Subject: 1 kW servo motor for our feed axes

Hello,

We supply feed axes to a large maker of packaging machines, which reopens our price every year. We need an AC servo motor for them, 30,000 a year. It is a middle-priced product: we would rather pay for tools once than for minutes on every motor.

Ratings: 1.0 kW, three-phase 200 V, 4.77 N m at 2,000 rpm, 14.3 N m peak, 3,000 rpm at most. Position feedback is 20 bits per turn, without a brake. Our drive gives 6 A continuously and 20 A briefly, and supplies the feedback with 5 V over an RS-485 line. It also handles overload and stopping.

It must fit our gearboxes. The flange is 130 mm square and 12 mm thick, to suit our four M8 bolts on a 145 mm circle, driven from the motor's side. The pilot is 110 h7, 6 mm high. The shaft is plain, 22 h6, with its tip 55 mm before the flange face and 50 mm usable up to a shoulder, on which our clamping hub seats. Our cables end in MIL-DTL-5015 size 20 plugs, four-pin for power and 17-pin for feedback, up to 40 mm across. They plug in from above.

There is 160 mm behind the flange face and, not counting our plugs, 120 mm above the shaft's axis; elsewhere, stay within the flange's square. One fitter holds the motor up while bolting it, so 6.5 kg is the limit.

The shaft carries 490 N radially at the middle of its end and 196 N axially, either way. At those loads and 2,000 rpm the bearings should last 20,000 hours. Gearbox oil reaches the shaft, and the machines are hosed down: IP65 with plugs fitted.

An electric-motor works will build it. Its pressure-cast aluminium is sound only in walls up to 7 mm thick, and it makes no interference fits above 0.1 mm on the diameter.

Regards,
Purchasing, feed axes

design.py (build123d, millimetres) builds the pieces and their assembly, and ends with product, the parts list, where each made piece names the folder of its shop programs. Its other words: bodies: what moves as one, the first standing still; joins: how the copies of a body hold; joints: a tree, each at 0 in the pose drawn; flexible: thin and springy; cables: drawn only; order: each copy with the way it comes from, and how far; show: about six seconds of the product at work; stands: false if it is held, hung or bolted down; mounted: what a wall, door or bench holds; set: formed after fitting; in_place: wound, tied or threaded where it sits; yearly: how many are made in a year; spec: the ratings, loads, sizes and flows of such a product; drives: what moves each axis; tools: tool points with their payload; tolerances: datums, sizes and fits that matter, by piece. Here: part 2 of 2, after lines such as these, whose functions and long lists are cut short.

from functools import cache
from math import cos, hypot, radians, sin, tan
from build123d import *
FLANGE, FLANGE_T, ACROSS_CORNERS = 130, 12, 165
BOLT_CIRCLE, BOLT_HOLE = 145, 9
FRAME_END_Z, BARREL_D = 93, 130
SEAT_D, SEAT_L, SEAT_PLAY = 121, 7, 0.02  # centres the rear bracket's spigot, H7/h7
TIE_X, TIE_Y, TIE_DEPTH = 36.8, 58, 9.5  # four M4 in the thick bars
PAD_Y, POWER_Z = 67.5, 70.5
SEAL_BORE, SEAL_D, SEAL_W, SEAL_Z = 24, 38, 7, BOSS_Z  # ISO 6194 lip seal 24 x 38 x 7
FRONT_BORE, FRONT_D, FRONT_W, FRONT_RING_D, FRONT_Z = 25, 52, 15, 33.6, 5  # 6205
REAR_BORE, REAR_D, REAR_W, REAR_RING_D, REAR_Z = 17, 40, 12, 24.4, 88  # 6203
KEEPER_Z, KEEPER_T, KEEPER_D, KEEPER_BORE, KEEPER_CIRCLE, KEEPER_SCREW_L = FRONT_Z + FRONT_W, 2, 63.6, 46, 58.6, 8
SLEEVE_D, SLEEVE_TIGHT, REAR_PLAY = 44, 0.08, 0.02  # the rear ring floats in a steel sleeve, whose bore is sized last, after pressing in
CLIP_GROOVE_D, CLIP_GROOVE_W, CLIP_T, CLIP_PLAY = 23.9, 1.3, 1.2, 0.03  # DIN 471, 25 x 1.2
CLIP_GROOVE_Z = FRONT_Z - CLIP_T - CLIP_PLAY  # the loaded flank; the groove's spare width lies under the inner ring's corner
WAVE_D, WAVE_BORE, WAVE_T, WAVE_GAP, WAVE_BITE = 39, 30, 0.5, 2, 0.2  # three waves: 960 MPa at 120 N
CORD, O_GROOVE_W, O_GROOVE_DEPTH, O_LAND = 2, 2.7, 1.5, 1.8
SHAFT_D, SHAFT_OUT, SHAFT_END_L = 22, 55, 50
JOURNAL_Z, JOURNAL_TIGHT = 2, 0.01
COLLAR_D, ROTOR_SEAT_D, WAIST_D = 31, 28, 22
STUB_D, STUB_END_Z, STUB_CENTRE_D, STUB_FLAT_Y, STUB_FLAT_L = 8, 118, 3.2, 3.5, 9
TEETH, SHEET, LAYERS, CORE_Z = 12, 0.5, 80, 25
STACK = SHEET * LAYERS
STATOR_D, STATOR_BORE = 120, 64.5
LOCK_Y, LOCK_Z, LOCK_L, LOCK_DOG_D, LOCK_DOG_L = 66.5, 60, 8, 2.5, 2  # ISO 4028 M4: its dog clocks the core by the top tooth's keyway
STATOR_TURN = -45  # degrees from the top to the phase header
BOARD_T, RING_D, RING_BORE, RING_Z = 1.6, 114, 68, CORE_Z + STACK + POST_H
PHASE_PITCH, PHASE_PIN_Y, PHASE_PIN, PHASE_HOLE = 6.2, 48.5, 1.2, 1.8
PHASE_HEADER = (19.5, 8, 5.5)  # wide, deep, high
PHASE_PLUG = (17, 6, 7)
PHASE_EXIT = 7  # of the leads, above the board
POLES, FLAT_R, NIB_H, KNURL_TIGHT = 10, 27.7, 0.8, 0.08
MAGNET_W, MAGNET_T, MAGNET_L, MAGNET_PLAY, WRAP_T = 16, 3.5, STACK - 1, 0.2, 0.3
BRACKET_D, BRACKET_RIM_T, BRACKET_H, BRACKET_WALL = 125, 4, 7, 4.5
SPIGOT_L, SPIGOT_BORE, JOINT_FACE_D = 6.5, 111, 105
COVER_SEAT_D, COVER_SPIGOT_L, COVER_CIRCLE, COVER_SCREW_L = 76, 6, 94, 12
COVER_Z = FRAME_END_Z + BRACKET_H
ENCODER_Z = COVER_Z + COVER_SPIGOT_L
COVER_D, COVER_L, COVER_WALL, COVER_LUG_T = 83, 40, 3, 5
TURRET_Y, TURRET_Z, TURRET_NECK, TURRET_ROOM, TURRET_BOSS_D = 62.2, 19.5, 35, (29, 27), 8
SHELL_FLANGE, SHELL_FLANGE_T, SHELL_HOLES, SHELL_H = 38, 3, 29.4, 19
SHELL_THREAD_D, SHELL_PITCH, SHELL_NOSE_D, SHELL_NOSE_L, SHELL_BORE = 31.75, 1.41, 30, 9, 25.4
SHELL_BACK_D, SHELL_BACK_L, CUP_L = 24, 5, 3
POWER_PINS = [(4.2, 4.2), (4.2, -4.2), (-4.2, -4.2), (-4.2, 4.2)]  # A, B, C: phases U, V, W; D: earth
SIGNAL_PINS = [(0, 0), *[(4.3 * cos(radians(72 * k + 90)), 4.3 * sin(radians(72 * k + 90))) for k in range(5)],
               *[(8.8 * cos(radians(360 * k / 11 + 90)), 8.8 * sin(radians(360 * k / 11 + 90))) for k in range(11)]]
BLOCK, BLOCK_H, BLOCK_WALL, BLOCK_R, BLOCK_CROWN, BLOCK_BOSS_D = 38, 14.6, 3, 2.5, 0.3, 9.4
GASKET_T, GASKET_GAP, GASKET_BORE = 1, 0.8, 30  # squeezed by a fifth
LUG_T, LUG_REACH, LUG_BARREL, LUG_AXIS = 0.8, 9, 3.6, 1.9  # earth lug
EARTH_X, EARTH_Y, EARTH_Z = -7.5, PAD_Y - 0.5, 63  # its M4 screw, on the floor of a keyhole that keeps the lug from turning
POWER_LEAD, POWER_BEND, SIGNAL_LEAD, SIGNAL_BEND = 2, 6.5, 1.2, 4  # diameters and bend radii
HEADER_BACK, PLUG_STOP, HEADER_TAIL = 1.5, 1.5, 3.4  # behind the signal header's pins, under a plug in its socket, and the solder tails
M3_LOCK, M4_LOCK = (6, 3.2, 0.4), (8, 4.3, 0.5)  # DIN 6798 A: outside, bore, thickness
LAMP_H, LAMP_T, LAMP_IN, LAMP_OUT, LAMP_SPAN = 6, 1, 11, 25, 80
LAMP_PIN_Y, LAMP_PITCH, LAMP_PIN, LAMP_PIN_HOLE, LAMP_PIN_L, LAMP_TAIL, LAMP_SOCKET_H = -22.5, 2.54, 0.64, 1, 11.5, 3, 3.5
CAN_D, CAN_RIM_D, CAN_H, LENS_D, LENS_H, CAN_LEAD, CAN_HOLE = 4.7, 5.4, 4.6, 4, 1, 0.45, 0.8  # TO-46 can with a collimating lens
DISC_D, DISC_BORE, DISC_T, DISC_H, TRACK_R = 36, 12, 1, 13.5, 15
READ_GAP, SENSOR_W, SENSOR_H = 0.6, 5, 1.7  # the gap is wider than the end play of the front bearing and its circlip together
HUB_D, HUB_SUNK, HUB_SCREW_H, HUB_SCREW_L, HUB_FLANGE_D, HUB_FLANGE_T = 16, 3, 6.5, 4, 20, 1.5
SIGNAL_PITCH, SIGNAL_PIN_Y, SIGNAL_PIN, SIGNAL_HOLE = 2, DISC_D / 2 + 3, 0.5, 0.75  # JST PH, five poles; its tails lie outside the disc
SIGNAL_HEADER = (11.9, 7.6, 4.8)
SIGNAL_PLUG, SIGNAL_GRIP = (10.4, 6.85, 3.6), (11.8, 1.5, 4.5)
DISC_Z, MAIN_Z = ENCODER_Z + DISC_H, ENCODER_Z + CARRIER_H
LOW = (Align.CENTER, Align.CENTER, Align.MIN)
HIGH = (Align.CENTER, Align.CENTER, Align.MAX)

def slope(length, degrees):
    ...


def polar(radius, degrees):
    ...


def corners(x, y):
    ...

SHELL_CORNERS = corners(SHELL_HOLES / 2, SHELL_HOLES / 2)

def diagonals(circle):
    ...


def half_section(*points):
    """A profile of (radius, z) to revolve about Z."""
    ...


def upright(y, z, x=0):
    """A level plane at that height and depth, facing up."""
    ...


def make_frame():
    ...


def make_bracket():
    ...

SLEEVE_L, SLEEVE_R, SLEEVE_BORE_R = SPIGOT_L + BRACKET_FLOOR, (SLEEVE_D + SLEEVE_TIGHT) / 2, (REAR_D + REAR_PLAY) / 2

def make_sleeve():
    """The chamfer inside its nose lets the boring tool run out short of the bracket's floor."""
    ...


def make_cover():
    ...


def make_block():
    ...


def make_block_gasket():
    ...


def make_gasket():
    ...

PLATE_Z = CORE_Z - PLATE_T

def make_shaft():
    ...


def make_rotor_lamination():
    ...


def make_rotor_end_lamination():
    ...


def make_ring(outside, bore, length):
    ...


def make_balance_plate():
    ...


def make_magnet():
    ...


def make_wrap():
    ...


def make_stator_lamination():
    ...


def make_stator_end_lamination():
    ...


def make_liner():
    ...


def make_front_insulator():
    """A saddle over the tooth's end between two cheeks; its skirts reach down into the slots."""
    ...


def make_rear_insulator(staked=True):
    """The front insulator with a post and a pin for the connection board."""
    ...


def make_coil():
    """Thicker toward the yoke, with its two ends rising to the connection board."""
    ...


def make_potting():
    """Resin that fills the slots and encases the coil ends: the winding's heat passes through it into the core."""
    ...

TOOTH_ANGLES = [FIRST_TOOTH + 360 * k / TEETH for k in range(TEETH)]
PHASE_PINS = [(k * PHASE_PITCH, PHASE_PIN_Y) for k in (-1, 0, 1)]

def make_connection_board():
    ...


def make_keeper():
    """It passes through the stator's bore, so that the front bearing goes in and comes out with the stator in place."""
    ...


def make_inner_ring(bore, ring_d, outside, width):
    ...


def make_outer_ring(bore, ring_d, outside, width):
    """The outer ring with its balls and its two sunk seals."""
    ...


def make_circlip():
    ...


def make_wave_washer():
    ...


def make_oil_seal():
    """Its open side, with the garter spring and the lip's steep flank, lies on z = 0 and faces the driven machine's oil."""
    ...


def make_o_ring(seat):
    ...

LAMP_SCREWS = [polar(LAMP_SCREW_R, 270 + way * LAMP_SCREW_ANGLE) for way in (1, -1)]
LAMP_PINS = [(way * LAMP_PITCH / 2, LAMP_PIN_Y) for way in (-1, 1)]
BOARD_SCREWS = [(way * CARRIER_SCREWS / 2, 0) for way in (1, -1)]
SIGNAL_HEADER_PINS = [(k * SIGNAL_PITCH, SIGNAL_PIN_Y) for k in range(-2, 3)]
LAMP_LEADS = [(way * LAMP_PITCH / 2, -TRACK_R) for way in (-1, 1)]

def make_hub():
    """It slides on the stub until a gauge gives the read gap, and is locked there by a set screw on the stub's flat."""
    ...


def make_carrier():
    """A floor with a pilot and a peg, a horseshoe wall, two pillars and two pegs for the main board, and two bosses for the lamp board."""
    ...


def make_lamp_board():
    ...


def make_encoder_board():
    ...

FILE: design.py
def make_lamp():
    """The lens turns the point source into a parallel beam as wide as the disc's tracks; the leads are cropped after soldering."""
    can = CAN_D / 2
    with BuildPart() as lamp:
        with BuildSketch(Plane.XZ):
            with BuildLine():
                Polyline((0, CAN_H + LENS_H), (0, 0), (CAN_RIM_D / 2, 0), (CAN_RIM_D / 2, 0.3), (can, 0.3), (can, CAN_H), (LENS_D / 2, CAN_H))
                TangentArc((0, CAN_H + LENS_H), (LENS_D / 2, CAN_H), tangent=(1, 0))
            make_face()
        revolve(axis=Axis.Z)
        with Locations(*[(x, 0) for x, _ in LAMP_LEADS]):
            Cylinder(CAN_LEAD / 2, LAMP_TAIL, align=HIGH)
    return lamp.part


def make_sensor():
    """It hangs under the encoder board; its glass lid carries the reticle."""
    with BuildPart() as sensor:
        Box(SENSOR_W, SENSOR_W, SENSOR_H - 0.5, align=HIGH)
        Box(SENSOR_W - 0.6, SENSOR_W - 0.6, SENSOR_H, align=HIGH)
    return sensor.part


def make_lamp_pins():
    with BuildPart() as pins:
        Box(2 * LAMP_PITCH, LAMP_PITCH, LAMP_PITCH, align=LOW)
        with Locations(*[(x, 0, -LAMP_TAIL) for x, _ in LAMP_PINS]):
            Box(LAMP_PIN, LAMP_PIN, LAMP_PIN_L, align=LOW)
    return pins.part


def make_lamp_socket():
    """It hangs under the encoder board, which lifts off the lamp pins."""
    with BuildPart() as socket:
        Box(2 * LAMP_PITCH, LAMP_PITCH, LAMP_SOCKET_H, align=HIGH)
        with Locations(*[(x, 0, -0.4) for x, _ in LAMP_PINS]):
            Box(LAMP_PIN, LAMP_PIN, LAMP_SOCKET_H, align=HIGH, mode=Mode.SUBTRACT)
        with Locations(*[(x, 0) for x, _ in LAMP_PINS]):
            Box(LAMP_PIN, LAMP_PIN, LAMP_TAIL, align=LOW)
    return socket.part


# ---------------------------------------------------------------- connectors and screws

def make_signal_header():
    """A side-entry header that opens toward +Y, with a window for the plug's catch."""
    (width, depth, height), middle = SIGNAL_PLUG, SIGNAL_HEADER[2] / 2
    with BuildPart() as header:
        with Locations((0, -HEADER_BACK)):
            Box(*SIGNAL_HEADER, align=(Align.CENTER, Align.MIN, Align.MIN))
        with Locations((0, PLUG_STOP, middle)):
            Box(width + 0.1, depth, height + 0.1, align=(Align.CENTER, Align.MIN, Align.CENTER), mode=Mode.SUBTRACT)
        with Locations((0, PLUG_STOP + 2, middle)):
            Box(3.2, 2, middle, align=LOW, mode=Mode.SUBTRACT)
        with Locations(*[(x, 0) for x, _ in SIGNAL_HEADER_PINS]):
            Box(SIGNAL_PIN, SIGNAL_PIN, HEADER_TAIL, align=HIGH)
    return header.part


def make_signal_plug():
    _, depth, height = SIGNAL_PLUG
    with BuildPart() as plug:
        Box(*SIGNAL_PLUG, align=(Align.CENTER, Align.MIN, Align.CENTER))
        with Locations((0, depth)):
            Box(*SIGNAL_GRIP, align=(Align.CENTER, Align.MAX, Align.CENTER))
        with BuildSketch(Plane.YZ):
            Polygon((1.2, height / 2), (2.9, height / 2), (2.9, height / 2 + 0.4), align=None)
        extrude(amount=1.5, both=True)
    return plug.part


def make_phase_header():
    """An upright header that faces the frame's open end, with a window for the plug's latch."""
    width, depth, height = PHASE_PLUG
    with BuildPart() as header:
        Box(*PHASE_HEADER, align=LOW)
        with Locations((0, 0, PLUG_STOP)):
            Box(width + 0.1, depth + 0.1, height, align=LOW, mode=Mode.SUBTRACT)
        with Locations((0, depth / 2, PLUG_STOP + 2)):
            Box(3.2, depth, 2, mode=Mode.SUBTRACT)
        with Locations(*[(x, 0) for x, _ in PHASE_PINS]):
            Box(PHASE_PIN, PHASE_PIN, HEADER_TAIL, align=HIGH)
    return header.part


def make_phase_plug():
    side = PHASE_PLUG[1] / 2
    with BuildPart() as plug:
        Box(*PHASE_PLUG, align=LOW)
        with BuildSketch(Plane.YZ):
            Polygon((side, 1.2), (side + 0.6, 2.9), (side, 2.9), align=None)
        extrude(amount=1.5, both=True)
    return plug.part


def make_receptacle(pins, pin_d):
    """A box receptacle that takes a screwed or a bayonet plug; the flange lies on z = 0."""
    top, crest, nose = SHELL_FLANGE_T + SHELL_H, SHELL_THREAD_D / 2, SHELL_NOSE_D / 2
    thread = [point for k in range(5) for z in [SHELL_FLANGE_T + 2.8 + k * SHELL_PITCH] for point in ((crest, z), (crest - 0.6, z + 0.6), (crest, z + 1.2))]
    with BuildPart() as shell:
        with BuildSketch():
            RectangleRounded(SHELL_FLANGE, SHELL_FLANGE, 4)
            with Locations(*SHELL_CORNERS):
                Circle(3.2 / 2, mode=Mode.SUBTRACT)
        extrude(amount=SHELL_FLANGE_T)
        revolve(half_section(
            (0, -SHELL_BACK_L), (SHELL_BACK_D / 2, -SHELL_BACK_L), (SHELL_BACK_D / 2, 1), (crest, 1), *thread, (nose, top - SHELL_NOSE_L + 0.4), (nose, top - 0.4), (nose - 0.4, top),
            (SHELL_BORE / 2, top), (SHELL_BORE / 2, SHELL_FLANGE_T + 4), (0, SHELL_FLANGE_T + 4)), Axis.Z)
        # Three bayonet ramps on the nose
        for start in (25, 145, 265):
            for angle, z in ((start + 15 * k, top - SHELL_NOSE_L + 2.6 + 1.25 * k) for k in range(7)):
                with BuildSketch(Plane((*polar(nose, angle), z), x_dir=(*polar(1, angle), 0), z_dir=(*polar(1, angle + 90), 0))):
                    Rectangle(1.8, 2.6)
            loft(mode=Mode.SUBTRACT)
        with Locations((0, SHELL_BORE / 2, SHELL_FLANGE_T + 4)):
            Box(2.4, 2.4, SHELL_H - 6, align=LOW)
        with Locations(*[(x, y, -SHELL_BACK_L - CUP_L) for x, y in pins]):
            Cylinder(pin_d / 2, top + SHELL_BACK_L + CUP_L - 5, align=LOW)
    return shell.part


def make_earth_lug():
    with BuildPart() as lug:
        with BuildSketch():
            Circle(4)
            Rectangle(LUG_BARREL, LUG_REACH, align=(Align.CENTER, Align.MAX))
            Circle(4.3 / 2, mode=Mode.SUBTRACT)
        extrude(amount=LUG_T)
        with BuildSketch(Plane.XZ.offset(LUG_REACH)):
            with Locations((0, LUG_AXIS)):
                Circle(LUG_BARREL / 2)
        extrude(amount=-4)
    return lug.part


def make_lock_screw():
    shoulder = LOCK_DOG_L - LOCK_L
    with BuildPart() as screw:
        revolve(half_section((0, -LOCK_L), (LOCK_DOG_D / 2, -LOCK_L), (LOCK_DOG_D / 2, shoulder), (4 / 2, shoulder + 0.4), (4 / 2, 0), (0, 0)), Axis.Z)
        with BuildSketch():
            RegularPolygon(2 / 2, 6, major_radius=False)
        extrude(amount=-2.5, mode=Mode.SUBTRACT)
    return screw.part


def make_set_screw(d, length, key):
    with BuildPart() as screw:
        revolve(half_section((0, -length), (d * 0.38, -length), (d / 2, d * 0.12 - length), (d / 2, 0), (0, 0)), Axis.Z)
        with BuildSketch():
            RegularPolygon(key / 2, 6, major_radius=False)
        extrude(amount=-d * 0.52, mode=Mode.SUBTRACT)
    return screw.part


def make_lock_washer(outside, bore, thickness):
    """A serrated washer, pressed flat."""
    with BuildPart() as washer:
        add(make_ring(outside, bore, thickness))
        with PolarLocations(outside / 2, 10):
            Box((outside - bore) / 2, 0.4, thickness, align=LOW, mode=Mode.SUBTRACT)
    return washer.part


def make_cap_screw(d, length, head_d, key):
    with BuildPart() as screw:
        revolve(half_section((0, -length), (d * 0.38, -length), (d / 2, d * 0.12 - length), (d / 2, 0), (head_d / 2, 0), (head_d / 2, d * 0.9), (head_d / 2 - d * 0.1, d), (0, d)), Axis.Z)
        with BuildSketch(Plane.XY.offset(d)):
            RegularPolygon(key / 2, 6, major_radius=False)
        extrude(amount=-d * 0.55, mode=Mode.SUBTRACT)
    return screw.part


def make_button_screw(d, length, head_d, head_h, key):
    with BuildPart() as screw:
        revolve(half_section((0, -length), (d * 0.38, -length), (d / 2, d * 0.12 - length), (d / 2, 0), (head_d / 2, 0), (head_d / 2, head_h), (0, head_h)), Axis.Z)
        fillet(screw.edges().filter_by(GeomType.CIRCLE).sort_by(Axis.Z)[-1], head_h * 0.85)
        with BuildSketch(Plane.XY.offset(head_h)):
            RegularPolygon(key / 2, 6, major_radius=False)
        extrude(amount=-head_h * 0.65, mode=Mode.SUBTRACT)
    return screw.part


def make_pan_screw(d, length, head_d, head_h):
    with BuildPart() as screw:
        revolve(half_section((0, -length), (d * 0.38, -length), (d / 2, d * 0.12 - length), (d / 2, 0), (head_d / 2, 0), (head_d / 2, head_h), (0, head_h)), Axis.Z)
        fillet(screw.edges().filter_by(GeomType.CIRCLE).sort_by(Axis.Z)[-1], head_h * 0.55)
        with BuildSketch(Plane.XY.offset(head_h)):
            Rectangle(d, d / 4)
            Rectangle(d / 4, d)
        extrude(amount=-head_h * 0.6, mode=Mode.SUBTRACT)
    return screw.part


# ---------------------------------------------------------------- assembly

AXIS_H = FLANGE / 2
MOTOR = Location(Plane((0, 0, AXIS_H), x_dir=(-1, 0, 0), z_dir=(0, 1, 0)))
BLOCK_Y = PAD_Y + GASKET_GAP
POWER_Y = BLOCK_Y + BLOCK_H + GASKET_GAP
SIGNAL_Y, SIGNAL_Z = TURRET_Y + GASKET_GAP, COVER_Z + TURRET_Z
CORE_MID_Z = CORE_Z + STACK / 2
MAGNET_Z, LAST_SHEET_Z = CORE_MID_Z - MAGNET_L / 2, CORE_Z + STACK - SHEET
FITTED_TEETH = [angle + STATOR_TURN for angle in TOOTH_ANGLES]
PHASE_XY = polar(PHASE_PIN_Y, 90 + STATOR_TURN)


def at(z, x=0, y=0, turn=0):
    """On the motor at that depth, facing the rear."""
    return MOTOR * Location((x, y, z), (0, 0, turn))


def atop(y, z, x=0):
    """On the motor at that height and depth, facing up."""
    return MOTOR * Location(upright(y, z, x))


def shell_screws(y, z, washer=M3_LOCK[2]):
    return [atop(y + SHELL_FLANGE_T + washer, z + v, u) for u, v in SHELL_CORNERS]


if __name__ == "__main__":
    FLIP = Rot(180, 0, 0)
    stator_lamination, rotor_lamination, liner, coil, magnet = make_stator_lamination(), make_rotor_lamination(), make_liner(), make_coil(), make_magnet()
    front_insulator, rear_insulator, plate, gasket = make_front_insulator(), make_rear_insulator(), make_balance_plate(), make_gasket()
    stator_end, shell_washer = make_stator_end_lamination(), make_lock_washer(*M3_LOCK)
    m3x25, m3x10, lamp_screw = make_pan_screw(3, 25, 5.6, 2.4), make_pan_screw(3, 10, 5.6, 2.4), make_pan_screw(2.2, 6.5, 4, 1.6)
    m4x12, tie_screw, keeper_screw = make_cap_screw(4, COVER_SCREW_L, 7, 3), make_button_screw(4, 12, 7.6, 2.2, 2.5), make_button_screw(3, KEEPER_SCREW_L, 5.7, 1.65, 2)
    sunk = (GASKET_T - GASKET_GAP) / 2
    assembly = Compound(children=[
        at(0) * make_frame(),  # Frame-1
        at(FRAME_END_Z) * make_bracket(),  # Rear bracket-1
        at(FRAME_END_Z - SPIGOT_L) * make_sleeve(),  # Bearing sleeve-1
        at(COVER_Z) * make_cover(),  # Encoder cover-1
        atop(BLOCK_Y, POWER_Z) * make_block(),  # Connector block-1
        atop(PAD_Y - sunk, POWER_Z) * make_block_gasket(),  # Block gasket-1
        *[atop(y - GASKET_GAP - sunk, z) * gasket for y, z in ((POWER_Y, POWER_Z), (SIGNAL_Y, SIGNAL_Z))],  # Gasket
        atop(POWER_Y, POWER_Z) * make_receptacle(POWER_PINS, 2.4),  # Power receptacle-1
        atop(SIGNAL_Y, SIGNAL_Z) * make_receptacle(SIGNAL_PINS, 1.6),  # Encoder receptacle-1
        *[place * m3x25 for place in shell_screws(POWER_Y, POWER_Z)],  # Block screw
        *[place * m3x10 for place in shell_screws(SIGNAL_Y, SIGNAL_Z)],  # Receptacle screw
        *[place * shell_washer for y, z in ((POWER_Y, POWER_Z), (SIGNAL_Y, SIGNAL_Z)) for place in shell_screws(y, z, 0)],  # Receptacle washer
        *[at(FRAME_END_Z + BRACKET_RIM_T, x, y) * tie_screw for x, y in corners(TIE_X, TIE_Y)],  # Bracket screw
        *[at(COVER_Z + COVER_LUG_T, x, y) * m4x12 for x, y in diagonals(COVER_CIRCLE)],  # Cover screw
        at(FRAME_END_Z - SPIGOT_L + O_LAND + O_GROOVE_W / 2) * make_o_ring(SEAT_D),  # Bracket O-ring-1
        at(ENCODER_Z - O_LAND - O_GROOVE_W / 2) * make_o_ring(COVER_SEAT_D),  # Cover O-ring-1
        at(SEAL_Z) * make_oil_seal(),  # Oil seal-1
        at(0) * make_shaft(),  # Shaft-1
        at(FRONT_Z) * make_inner_ring(FRONT_BORE, FRONT_RING_D, FRONT_D, FRONT_W),  # Front bearing inner-1
        at(FRONT_Z) * make_outer_ring(FRONT_BORE, FRONT_RING_D, FRONT_D, FRONT_W),  # Front bearing outer-1
        at(REAR_Z) * make_inner_ring(REAR_BORE, REAR_RING_D, REAR_D, REAR_W),  # Rear bearing inner-1
        at(REAR_Z) * make_outer_ring(REAR_BORE, REAR_RING_D, REAR_D, REAR_W),  # Rear bearing outer-1
        at(FRONT_Z - CLIP_T) * make_circlip(),  # Circlip-1
        at(REAR_Z + REAR_W + WAVE_GAP / 2) * make_wave_washer(),  # Wave washer-1
        at(KEEPER_Z) * make_keeper(),  # Bearing keeper-1
        *[at(KEEPER_Z + KEEPER_T, x, y) * keeper_screw for x, y in diagonals(KEEPER_CIRCLE)],  # Keeper screw
        *[at(z) * plate for z in (PLATE_Z, CORE_Z + STACK)],  # Balance plate
        *[at(CORE_Z + k * SHEET) * rotor_lamination for k in range(LAYERS - 1)],  # Rotor lamination
        at(LAST_SHEET_Z) * make_rotor_end_lamination(),  # Rotor end lamination-1
        *[at(MAGNET_Z, turn=360 * k / POLES) * magnet for k in range(POLES)],  # Magnet
        at(MAGNET_Z) * make_wrap(),  # Magnet wrap-1
        *[at(CORE_Z + k * SHEET, turn=angle) * stator_lamination for angle in FITTED_TEETH for k in range(LAYERS - 1)],  # Stator lamination
        *[at(LAST_SHEET_Z, turn=angle) * stator_end for angle in FITTED_TEETH],  # Stator end lamination
        *[at(CORE_MID_Z, turn=angle) * side * liner for angle in FITTED_TEETH for side in (Location(), FLIP)],  # Slot liner
        *[at(CORE_Z, turn=angle) * FLIP * front_insulator for angle in FITTED_TEETH],  # Front insulator
        *[at(CORE_Z + STACK, turn=angle) * rear_insulator for angle in FITTED_TEETH],  # Rear insulator
        *[at(CORE_MID_Z, turn=angle) * coil for angle in FITTED_TEETH],  # Coil
        at(CORE_MID_Z, turn=STATOR_TURN) * make_potting(),  # Potting-1
        atop(LOCK_Y, LOCK_Z) * make_lock_screw(),  # Stator screw-1
        at(RING_Z, turn=STATOR_TURN) * make_connection_board(),  # Connection board-1
        at(RING_Z + BOARD_T, *PHASE_XY, STATOR_TURN) * make_phase_header(),  # Phase header-1
        at(RING_Z + BOARD_T + PLUG_STOP, *PHASE_XY, STATOR_TURN) * make_phase_plug(),  # Phase plug-1
        atop(EARTH_Y, EARTH_Z, EARTH_X) * make_earth_lug(),  # Earth lug-1
        atop(EARTH_Y + LUG_T, EARTH_Z, EARTH_X) * make_lock_washer(*M4_LOCK),  # Earth washer-1
        atop(EARTH_Y + LUG_T + M4_LOCK[2], EARTH_Z, EARTH_X) * make_pan_screw(4, 8, 8, 3.1),  # Earth screw-1
        at(ENCODER_Z) * make_carrier(),  # Encoder carrier-1
        at(ENCODER_Z + LAMP_H) * make_lamp_board(),  # Lamp board-1
        *[at(ENCODER_Z + LAMP_H + LAMP_T, x, y) * lamp_screw for x, y in LAMP_SCREWS],  # Lamp screw
        at(ENCODER_Z + LAMP_H + LAMP_T, y=LAMP_PIN_Y) * make_lamp_pins(),  # Lamp pins-1
        at(ENCODER_Z + LAMP_H + LAMP_T, y=-TRACK_R) * make_lamp(),  # Lamp-1
        at(ENCODER_Z - HUB_SUNK) * make_hub(),  # Disc hub-1
        at(DISC_Z) * make_ring(DISC_D, DISC_BORE, DISC_T),  # Code disc-1
        atop(STUB_FLAT_Y + HUB_SCREW_L, ENCODER_Z + HUB_SCREW_H) * make_set_screw(3, HUB_SCREW_L, 1.5),  # Hub screw-1
        at(MAIN_Z) * make_encoder_board(),  # Encoder board-1
        at(MAIN_Z, y=-TRACK_R) * make_sensor(),  # Photo sensor-1
        at(MAIN_Z, y=LAMP_PIN_Y) * make_lamp_socket(),  # Lamp socket-1
        *[at(MAIN_Z + BOARD_T, x, y) * m3x25 for x, y in BOARD_SCREWS],  # Board screw
        at(MAIN_Z + BOARD_T, y=SIGNAL_PIN_Y) * make_signal_header(),  # Signal header-1
        at(MAIN_Z + BOARD_T + SIGNAL_HEADER[2] / 2, y=SIGNAL_PIN_Y + PLUG_STOP) * make_signal_plug(),  # Signal plug-1
    ])


def copies(name, last, first=1):
    return [f"{name}-{k}" for k in range(first, last + 1)]


def world(x, y, z):
    """A point of the motor in the product's frame."""
    return [-x, z, AXIS_H + y]


FRONT, REAR, UP, DOWN = [0, -1, 0], [0, 1, 0], [0, 0, 1], [0, 0, -1]
ROTOR_STACK = [*copies("Rotor lamination", LAYERS - 1), "Rotor end lamination-1"]
STATOR_STACKS = [[*copies("Stator lamination", k * (LAYERS - 1), (k - 1) * (LAYERS - 1) + 1), f"Stator end lamination-{k}"] for k in range(1, TEETH + 1)]


def put(names, way, travel):
    return {"put": [names] if isinstance(names, str) else names, "from": way, "travel": travel}


def stack_steps(sheets):
    """The die presses each sheet onto the one before, and gives out whole stacks."""
    return [{"put": sheets[:1]}, *[put(name, REAR, 3) for name in sheets[1:]]]


def with_washer(screw, washer):
    """A screw as it is bought, with its captive washer."""
    return {"group": screw.lower(), "steps": [{"put": [screw]}, put(washer, DOWN, 30)]}


def segment_steps(k):
    """One tooth's stack is lined, capped and wound."""
    angle = FITTED_TEETH[k - 1]
    across = [[-x, 0, y] for x, y in (polar(1, angle + 90), polar(1, angle - 90))]
    return {"group": f"tooth {k}", "steps": [
        *stack_steps(STATOR_STACKS[k - 1]),
        put(f"Slot liner-{2 * k - 1}", across[0], 15), put(f"Slot liner-{2 * k}", across[1], 15),
        put(f"Front insulator-{k}", FRONT, 10), put(f"Rear insulator-{k}", REAR, 10),
        {"put": [f"Coil-{k}"], "in_place": "wound"}]}


def shell_screw_steps(screw, first_washer):
    screws = copies(screw, 4)
    return [*[with_washer(name, f"Receptacle washer-{first_washer + k}") for k, name in enumerate(screws)], *[put(f"@{name.lower()}", UP, 35) for name in screws]]


def lead(d, radius, colour, *way):
    """A lead along straight runs from corner to corner, bent at that radius."""
    points = [Vector(*point) for point in way]
    runs = [(b - a).normalized() for a, b in zip(points, points[1:])]
    stations = [(points[0], runs[0])]
    for corner, before, after in zip(points[1:], runs, runs[1:]):
        setback = slope(radius, before.get_angle(after) / 2)
        stations += [(corner - before * setback, before), (corner + after * setback, after)]
    stations.append((points[-1], runs[-1]))
    return {"d": d, "finish": f"{colour} plastic", "through": [
        ["stator", [round(v, 2) for v in world(*point)], [round(v, 3) for v in (-run.X, run.Z, run.Y)]] for point, run in stations]}


def into_cup(pin, y, z):
    """The last corner and the end of a lead, under a contact of the receptacle at that height and depth."""
    cup = y - SHELL_BACK_L - CUP_L
    return [(pin[0], cup - 4.5, z - pin[1]), (pin[0], cup, z - pin[1])]


def phase_lead(k, colour, x, z, low, high):
    """From the plug inward, across the board, and up through the window at x, z between the heights low and high."""
    start, corner = [(*tuple(Vector(PHASE_PINS[k][0], PHASE_PIN_Y - PHASE_PLUG[1] / 2 - run).rotate(Axis.Z, STATOR_TURN))[:2], RING_Z + BOARD_T + PHASE_EXIT) for run in (0, 4.5 + 2 * k)]
    return lead(POWER_LEAD, POWER_BEND, colour, start, corner, (x, low, z), (x, high, z), *into_cup(POWER_PINS[k], POWER_Y, POWER_Z))


def earth_lead(colour):
    """It loops down through the window, so that the receptacle can be held aside while the earth screw is driven."""
    y, z, x = EARTH_Y + LUG_AXIS, RING_Z + BOARD_T + 3, POWER_PINS[3][0]
    return lead(POWER_LEAD, POWER_BEND, colour, (EARTH_X, y, EARTH_Z + LUG_REACH), (EARTH_X, y, z), (EARTH_X, 57, z), (-18, 48, z), (-18, 38, z), (x, 38, z), (x, 64, z),
                *into_cup(POWER_PINS[3], POWER_Y, POWER_Z))


def signal_lead(k, colour):
    """From pole k + 1, with a service loop behind the board, so that the cover comes off before the plug is pulled."""
    x, y = SIGNAL_HEADER_PINS[-1 - k]
    y, z, step = y + PLUG_STOP + SIGNAL_PLUG[1], MAIN_Z + BOARD_T + SIGNAL_HEADER[2] / 2, k * SIGNAL_PITCH
    fold = 2 * SIGNAL_BEND + 0.5
    top, back, low, side = y + fold / 2, z + fold, 8 - step, x + fold + 2 * step
    return lead(SIGNAL_LEAD, SIGNAL_BEND, colour, (x, y, z), (x, top, z), (x, top, back), (x, low, back), (side, low, back), (side, 15, back), (9, top, back - 5 - step),
                *into_cup(SIGNAL_PINS[k - 5], SIGNAL_Y, SIGNAL_Z))


BLACK_CASTING = {"material": "aluminium A380", "finish": "black paint"}
LAMINATION = {"material": "electrical steel M400-50A", "finish": "dark grey steel"}
FRONT_JOURNAL = [(FRONT_BORE + JOURNAL_TIGHT) / 2, 0, FRONT_Z + FRONT_W / 2]

product = {
    "name": "AC servo motor 1.0 kW, 130 mm flange",
    "yearly": 30000,
    "pieces": {
        "Frame": {"folder": "frame", "material": "aluminium A356", "finish": "black paint"},
        "Rear bracket": {"folder": "rear_bracket", **BLACK_CASTING},
        "Bearing sleeve": {"folder": "bearing_sleeve", "material": "steel C45", "finish": "steel"},
        "Encoder cover": {"folder": "encoder_cover", **BLACK_CASTING},
        "Connector block": {"folder": "connector_block", **BLACK_CASTING},
        "Block gasket": {"folder": "block_gasket", "material": "rubber NBR", "finish": "black rubber"},
        "Gasket": {"folder": "gasket", "material": "rubber NBR", "finish": "black rubber"},
        "Shaft": {"folder": "shaft", "material": "steel C45", "finish": "steel"},
        "Bearing keeper": {"folder": "bearing_keeper", "material": "steel DC01", "finish": "zinc steel"},
        "Balance plate": {"folder": "balance_plate", "material": "brass C260", "finish": "brass"},
        "Rotor lamination": {"folder": "rotor_lamination", **LAMINATION},
        "Rotor end lamination": {"folder": "rotor_end_lamination", **LAMINATION},
        "Stator lamination": {"folder": "stator_lamination", **LAMINATION},
        "Stator end lamination": {"folder": "stator_end_lamination", **LAMINATION},
        # The liners come off their tool with a degree of draft, and lie as drawn once the tooth is wound
        "Slot liner": {"folder": "slot_liner", "material": "PET", "finish": "white plastic", "flexible": True},
        "Front insulator": {"folder": "front_insulator", "material": "PBT-GF30 V0", "finish": "#e8e2d0 plastic"},
        "Rear insulator": {"folder": "rear_insulator", "material": "PBT-GF30 V0", "finish": "#e8e2d0 plastic", "set": True},
        "Connection board": {"folder": "connection_board", "material": "FR4", "finish": "green plastic"},
        "Encoder carrier": {"folder": "encoder_carrier", "material": "PBT-GF30", "finish": "black plastic"},
        "Lamp board": {"folder": "lamp_board", "material": "FR4", "finish": "green plastic"},
        "Encoder board": {"folder": "encoder_board", "material": "FR4", "finish": "green plastic"},
        "Disc hub": {"folder": "disc_hub", "material": "aluminium 6061-T6", "finish": "aluminium"},
        "Coil": {"bought": "enamelled copper winding wire 1.12 mm, class F, 50 turns", "material": "copper", "finish": "copper", "grams": 58},
        "Potting": {"bought": "two-part filled epoxy potting resin, class F, 0.7 W/m K", "finish": "#6b4a2b plastic", "grams": 130},
        "Magnet": {"bought": f"NdFeB N42SH loaf magnet {MAGNET_L:g} x {MAGNET_W} x {MAGNET_T}, nickel plated", "material": "steel", "finish": "nickel", "grams": 15},
        "Magnet wrap": {"bought": "glass fibre banding tape with epoxy, 0.3 mm", "finish": "#c9b56a plastic", "grams": 4},
        # Disc, lamp and sensor are a matched set. Tracks U, V and W give the pole sector at power-up; the index and the lines, interpolated 512 times, give the angle.
        "Code disc": {"bought": "glass encoder disc 36 x 12 x 1, chrome on the sensor's side: 2048 lines, index, and U, V, W tracks for 5 pole pairs", "material": "glass", "finish": "clear", "grams": 2.3},
        "Lamp": {"bought": "infrared point-source LED 850 nm, 30 mA, TO-46 can with collimating lens, 4 mm beam parallel within 1 degree", "material": "steel", "finish": "nickel", "grams": 0.3},
        "Photo sensor": {"bought": "phased photodiode array with reticle, 3.3 V, 5 x 5 x 1.7: differential sine and cosine, index, U, V, W", "material": "glass", "finish": "black plastic", "grams": 0.1},
        # Both bearings are of the 2RS kind, with contact seals and low-dust grease, which keeps the encoder clean.
        "Front bearing inner": {"bought": "BEARING 6205", "grams": 36},
        "Front bearing outer": {"bought": "BEARING 6205", "grams": 92},
        "Rear bearing inner": {"bought": "BEARING 6203", "grams": 18},
        "Rear bearing outer": {"bought": "BEARING 6203", "grams": 47},
        "Circlip": {"bought": "circlip DIN 471 25 x 1.2", "material": "spring steel", "finish": "blackened steel", "flexible": True, "grams": 1.9},
        "Wave washer": {"bought": "bearing preload wave washer 39 x 30 x 0.5, free height 3.2, 120 N at 2", "material": "spring steel", "finish": "blackened steel", "flexible": True, "grams": 1.9},
        "Oil seal": {"bought": "rotary shaft lip seal 24 x 38 x 7 NBR", "material": "rubber NBR", "finish": "black rubber", "grams": 8},
        "Bracket O-ring": {"bought": f"ORING {SEAT_D - 2 * O_GROOVE_DEPTH:g}x{CORD}"},
        "Cover O-ring": {"bought": f"ORING {COVER_SEAT_D - 2 * O_GROOVE_DEPTH:g}x{CORD}"},
        "Power receptacle": {"bought": "box receptacle MIL-DTL-5015 20-4P, 4 pins, 23 A 500 V", "material": "aluminium", "finish": "black paint", "grams": 42},
        "Encoder receptacle": {"bought": "box receptacle MIL-DTL-5015 20-29P, 17 pins, 13 A", "material": "aluminium", "finish": "black paint", "grams": 44},
        "Phase header": {"bought": "board header, 3 poles, 6.2 mm pitch, upright, 20 A 600 V", "material": "PA6", "finish": "white plastic", "grams": 2.5},
        "Phase plug": {"bought": "keyed latching crimp plug, 3 poles, 6.2 mm pitch, leads at the side, 20 A 600 V", "material": "PA6", "finish": "white plastic", "grams": 2.5},
        "Signal header": {"bought": "board header JST S5B-PH-K, 5 poles, 2 A", "material": "PA6", "finish": "white plastic", "grams": 0.4},
        "Signal plug": {"bought": "keyed crimp plug JST PHR-5, 5 poles, 2 A", "material": "PA6", "finish": "white plastic", "grams": 0.3},
        "Lamp pins": {"bought": "pin header, 2 poles, 2.54 mm pitch", "material": "brass", "finish": "brass", "grams": 0.2},
        "Lamp socket": {"bought": "low socket strip, 2 poles, 2.54 mm pitch", "material": "PA6", "finish": "black plastic", "grams": 0.1},
        "Earth lug": {"bought": "crimp ring terminal M4, 1.5 mm2", "material": "copper", "finish": "tin", "grams": 0.8},
        "Earth washer": {"bought": "toothed lock washer DIN 6798 A 4.3, captive on its screw", "material": "spring steel", "finish": "zinc steel", "grams": 0.15},
        "Receptacle washer": {"bought": "toothed lock washer DIN 6798 A 3.2, captive on its screw", "material": "spring steel", "finish": "blackened steel", "grams": 0.06},
        "Earth screw": {"bought": "ISO7045 M4x8"},
        # The machine screws from here on carry a thread-locking patch, which isn't among the joins
        "Stator screw": {"bought": "set screw with dog point ISO 4028 M4x8", "material": "steel", "finish": "blackened steel", "grams": 0.5,
                         "threads": [{"male": True, "d": 4, "pitch": 0.7, "from": [0, 0, 0], "to": [0, 0, LOCK_DOG_L - LOCK_L]}]},
        "Block screw": {"bought": "ISO7045 M3x25", "finish": "blackened steel"},
        "Receptacle screw": {"bought": "ISO7045 M3x10", "finish": "blackened steel"},
        "Bracket screw": {"bought": "ISO7380 M4x12", "finish": "blackened steel"},
        "Cover screw": {"bought": "ISO4762 M4x12", "finish": "blackened steel"},
        "Keeper screw": {"bought": "ISO7380 M3x8"},
        "Board screw": {"bought": "ISO7045 M3x25"},
        "Hub screw": {"bought": "ISO4026 M3x4"},
        "Lamp screw": {"bought": "TAPPING 2.2x6.5"},
    },
    "bodies": {
        "stator": ["Frame-1"],
        "rotor": ["Shaft-1", "Front bearing inner-1", "Rear bearing inner-1", "Circlip-1", *copies("Balance plate", 2), *ROTOR_STACK,
                  *copies("Magnet", POLES), "Magnet wrap-1", "Disc hub-1", "Code disc-1", "Hub screw-1"],
    },

    "joins": [
        *[[a, b, "press"] for stack in [ROTOR_STACK, *STATOR_STACKS] for a, b in zip(stack, stack[1:])],
        # One laser seam in each groove joins all layers of two segments, of which the first and the last are listed
        *[[STATOR_STACKS[k - 1][layer], STATOR_STACKS[k][layer], "weld"] for k in range(TEETH) for layer in (0, -1)],
        # The shrunk-in core is bonded to the frame over its whole outside, for which two opposite sheets are listed
        *[[stack[LAYERS // 2], "Frame-1", "glue"] for stack in STATOR_STACKS[::TEETH // 2]],
        *[[name, "Shaft-1", "press"] for name in [*ROTOR_STACK, *copies("Balance plate", 2), "Front bearing inner-1", "Rear bearing inner-1"]],
        # Each magnet is bonded to all the layers under it, of which three are listed
        *[[name, ROTOR_STACK[layer], "glue"] for name in copies("Magnet", POLES) for layer in (1, LAYERS // 2, -2)],
        *[[name, "Magnet wrap-1", "glue"] for name in copies("Magnet", POLES)],
        *[[name, "Potting-1", "glue"] for name in copies("Coil", TEETH)],
        *[[name, "Connection board-1", "solder"] for name in [*copies("Coil", TEETH), "Phase header-1"]],
        *[[name, "Connection board-1", "stake"] for name in copies("Rear insulator", TEETH)],
        ["Circlip-1", "Shaft-1", "snap"], ["Oil seal-1", "Frame-1", "press"], ["Bearing sleeve-1", "Rear bracket-1", "press"], ["Code disc-1", "Disc hub-1", "glue"],
        *[[name, "Lamp board-1", "solder"] for name in ("Lamp-1", "Lamp pins-1")],
        *[[name, "Encoder board-1", "solder"] for name in ("Photo sensor-1", "Lamp socket-1", "Signal header-1")],
        ["Phase plug-1", "Phase header-1", "snap"], ["Signal plug-1", "Signal header-1", "snap"],
    ],
    "joints": [{"name": "shaft", "type": "hinge", "on": "stator", "moves": "rotor", "at": world(0, 0, FRONT_Z + FRONT_W / 2), "axis": FRONT}],
    # With the magnets at 100 C: 1.0 N m/A up to the rated torque (4.8 A), and 15.1 N m at the 17 A peak, where the teeth saturate.
    "drives": [{"joint": "shaft", "by": ["Coil-1", "Magnet-1"], "rated": 4.77, "peak": 14.3, "speed": 18000, "brake": False}],
    "tools": [{"on": "Shaft-1", "at": world(0, 0, SHAFT_END_L / 2 - SHAFT_OUT), "payload_kg": 50}],
    # Both rails come from the servo drive in its cabinet, which also holds the fuses, the overload trip and the stop circuit.
    # Motor rail: three phases, 200 V, 4.8 A rated and 17 A peak, from the drive's inverter. Power receptacle pins A, B, C (23 A),
    #   red, white and black leads of 1.5 mm2, phase plug and header (20 A), connection board, twelve coils in star.
    # Earth: power receptacle pin D, lead of 1.5 mm2, lug and screw in the frame. Bracket, cover, block and receptacles bear on bare faces.
    # Encoder rail: 5 V, 0.15 A at most, from the drive's encoder input. Encoder receptacle pins H (5 V, red), G (0 V, black),
    #   K and L (RS-485 pair, blue and purple) and J (shield, grey), leads of 0.2 mm2, signal plug and header (2 A), encoder board.
    #   A TVS array at the header clamps the pair. The board makes its own 3.3 V, and drives the lamp board (17 mA) through the lamp socket and pins.
    "cables": [
        phase_lead(0, "red", 7.5, 81, 38, 64), phase_lead(1, "white", 3.7, 83, 35, 65), phase_lead(2, "black", 0, 83, 32, 65), earth_lead("#8fb52a"),
        *[signal_lead(k, colour) for k, colour in enumerate(("red", "black", "blue", "purple", "grey"))],
    ],
    "order": [
        {"put": ["Frame-1"]},
        *[segment_steps(k) for k in range(1, TEETH + 1)],
        {"group": "connection board", "steps": [{"put": ["Connection board-1"]}, put("Phase header-1", REAR, 10)]},
        {"group": "wound stator", "steps": [
            {"put": ["@tooth 1"]}, *[put(f"@tooth {k}", REAR, 75) for k in range(2, TEETH + 1)], {"put": ["Potting-1"], "in_place": "poured"},
            put("@connection board", REAR, 15)]},
        # The frame is at 140 C, at least 0.2 clear of the core with its coat of epoxy, while the keyway slides over the dog; both are cured and cool before the bearing goes in.
        put("Stator screw-1", UP, 15), put("@wound stator", REAR, 85),
        put(["Front bearing inner-1", "Front bearing outer-1"], REAR, 100),
        put("Bearing keeper-1", REAR, 85), put(copies("Keeper screw", 4), REAR, 90),
        {"group": "rotor core", "steps": stack_steps(ROTOR_STACK)},
        {"group": "rotor", "steps": [
            {"put": ["Shaft-1"]}, put("Balance plate-1", REAR, 100), put("@rotor core", REAR, 100), put("Balance plate-2", REAR, 60),
            *[put(f"Magnet-{k + 1}", [-x, 0, y], 15) for k in range(POLES) for x, y in [polar(1, 360 * k / POLES)]],
            {"put": ["Magnet wrap-1"], "in_place": "wound"}, put(["Rear bearing inner-1", "Rear bearing outer-1"], REAR, 35)]},
        # A tube through the seal's bore backs the front inner ring while the shaft is pressed in.
        put("@rotor", REAR, 160),
        put("Circlip-1", FRONT, 70), put("Oil seal-1", FRONT, 70),
        # The block sits by its feet before any lead is handled. The leads come soldered to their receptacle; lug, driver and plug go in through the block.
        put("Block gasket-1", UP, 15), put("Connector block-1", UP, 20), put("Gasket-1", UP, 15),
        with_washer("Earth screw-1", "Earth washer-1"), put("Earth lug-1", UP, 25), put("@earth screw-1", UP, 30),
        put("Phase plug-1", REAR, 25), put("Power receptacle-1", UP, 20), *shell_screw_steps("Block screw", 1),
        # The pressed-in sleeve is bored to size, true to the spigot, and the bracket is washed before the O-rings and the wave washer go on.
        {"group": "bracket", "steps": [
            {"put": ["Rear bracket-1"]}, put("Bearing sleeve-1", FRONT, 25), put("Bracket O-ring-1", FRONT, 15), put("Cover O-ring-1", REAR, 15), put("Wave washer-1", FRONT, 25)]},
        put("@bracket", REAR, 35), put(copies("Bracket screw", 4), REAR, 25),
        {"group": "lamp board", "steps": [{"put": ["Lamp board-1"]}, put(["Lamp-1", "Lamp pins-1"], REAR, 10)]},
        {"group": "lamp carrier", "steps": [{"put": ["Encoder carrier-1"]}, put("@lamp board", REAR, 25), put(copies("Lamp screw", 2), REAR, 25)]},
        put("@lamp carrier", REAR, 25),
        # The hub is gauged from the carrier's pillars, for the measured heights of disc and sensor, and locked through the gap in the carrier's wall.
        # The disc is then centred on the turning shaft, turned until its U track follows the back voltage, and glued.
        put("Disc hub-1", REAR, 25), put("Hub screw-1", UP, 15), put("Code disc-1", REAR, 15),
        {"group": "main board", "steps": [{"put": ["Encoder board-1"]}, put(["Photo sensor-1", "Lamp socket-1"], FRONT, 10), put("Signal header-1", REAR, 10)]},
        put("@main board", REAR, 15), put(copies("Board screw", 2), REAR, 35),
        {"group": "cover", "steps": [{"put": ["Encoder cover-1"]}, put("Gasket-2", UP, 15), put("Encoder receptacle-1", UP, 20), *shell_screw_steps("Receptacle screw", 5)]},
        put("Signal plug-1", UP, 12), put("@cover", REAR, 40), put(copies("Cover screw", 4), REAR, 50),
    ],
    "show": [{"move": {"shaft": 180}, "seconds": 1.2}, {"move": {"shaft": -90}, "seconds": 1.2}, {"move": {"shaft": 1080}, "seconds": 3, "steady": True}, {"move": {"shaft": 1440}, "seconds": 1}],
    "tolerances": {
        "Frame": {"features": [{"at": [SEAT_D / 2, 0, FRAME_END_Z - SEAT_L / 2], "size": "H7"}, {"at": [STATOR_D / 2, 0, CORE_MID_Z], "size": "H7"}]},
        "Rear bracket": {"features": [*[{"at": [(SEAT_D - SEAT_PLAY) / 2, 0, z], "size": "js7"} for z in (1 - SPIGOT_L, -1)], {"at": [SLEEVE_D / 2, 0, 0], "size": "H7"}]},
        "Bearing sleeve": {"features": [{"at": [SLEEVE_R, 0, SLEEVE_L / 2], "size": "js7"}, {"at": [SLEEVE_BORE_R, 0, SLEEVE_L / 2], "size": "JS7"}]},
        # The front journal is 25 k5, and the circlip's flank is measured from the collar.
        "Shaft": {"datums": [[COLLAR_D / 2 - 0.7, 0, KEEPER_Z], FRONT_JOURNAL],
                  "features": [{"at": FRONT_JOURNAL, "size": [-0.008, 0.001]}, {"at": [(FRONT_BORE + CLIP_GROOVE_D) / 4, 0, CLIP_GROOVE_Z], "place": CLIP_PLAY}]},
    },
    "stands": False,
    "mounted": ["Frame-1"],
    "spec": {
        "grams": 5200,
        "size": [FLANGE, SHAFT_OUT + COVER_Z + COVER_L, None],
        "mates": [["Frame-1", f"PCD {BOLT_CIRCLE}"]],
        "volts": 200, "watts": 1000, "ip": 65,
        "loads": [
            {"on": "Shaft-1", "newtons": 490, "way": DOWN, "at": world(0, 0, SHAFT_END_L / 2 - SHAFT_OUT)},
            {"on": "Shaft-1", "newtons": 196, "way": REAR, "at": world(0, 0, -SHAFT_OUT)},
            {"joint": "shaft", "newton_metres": 14.3},
        ],
    },
}
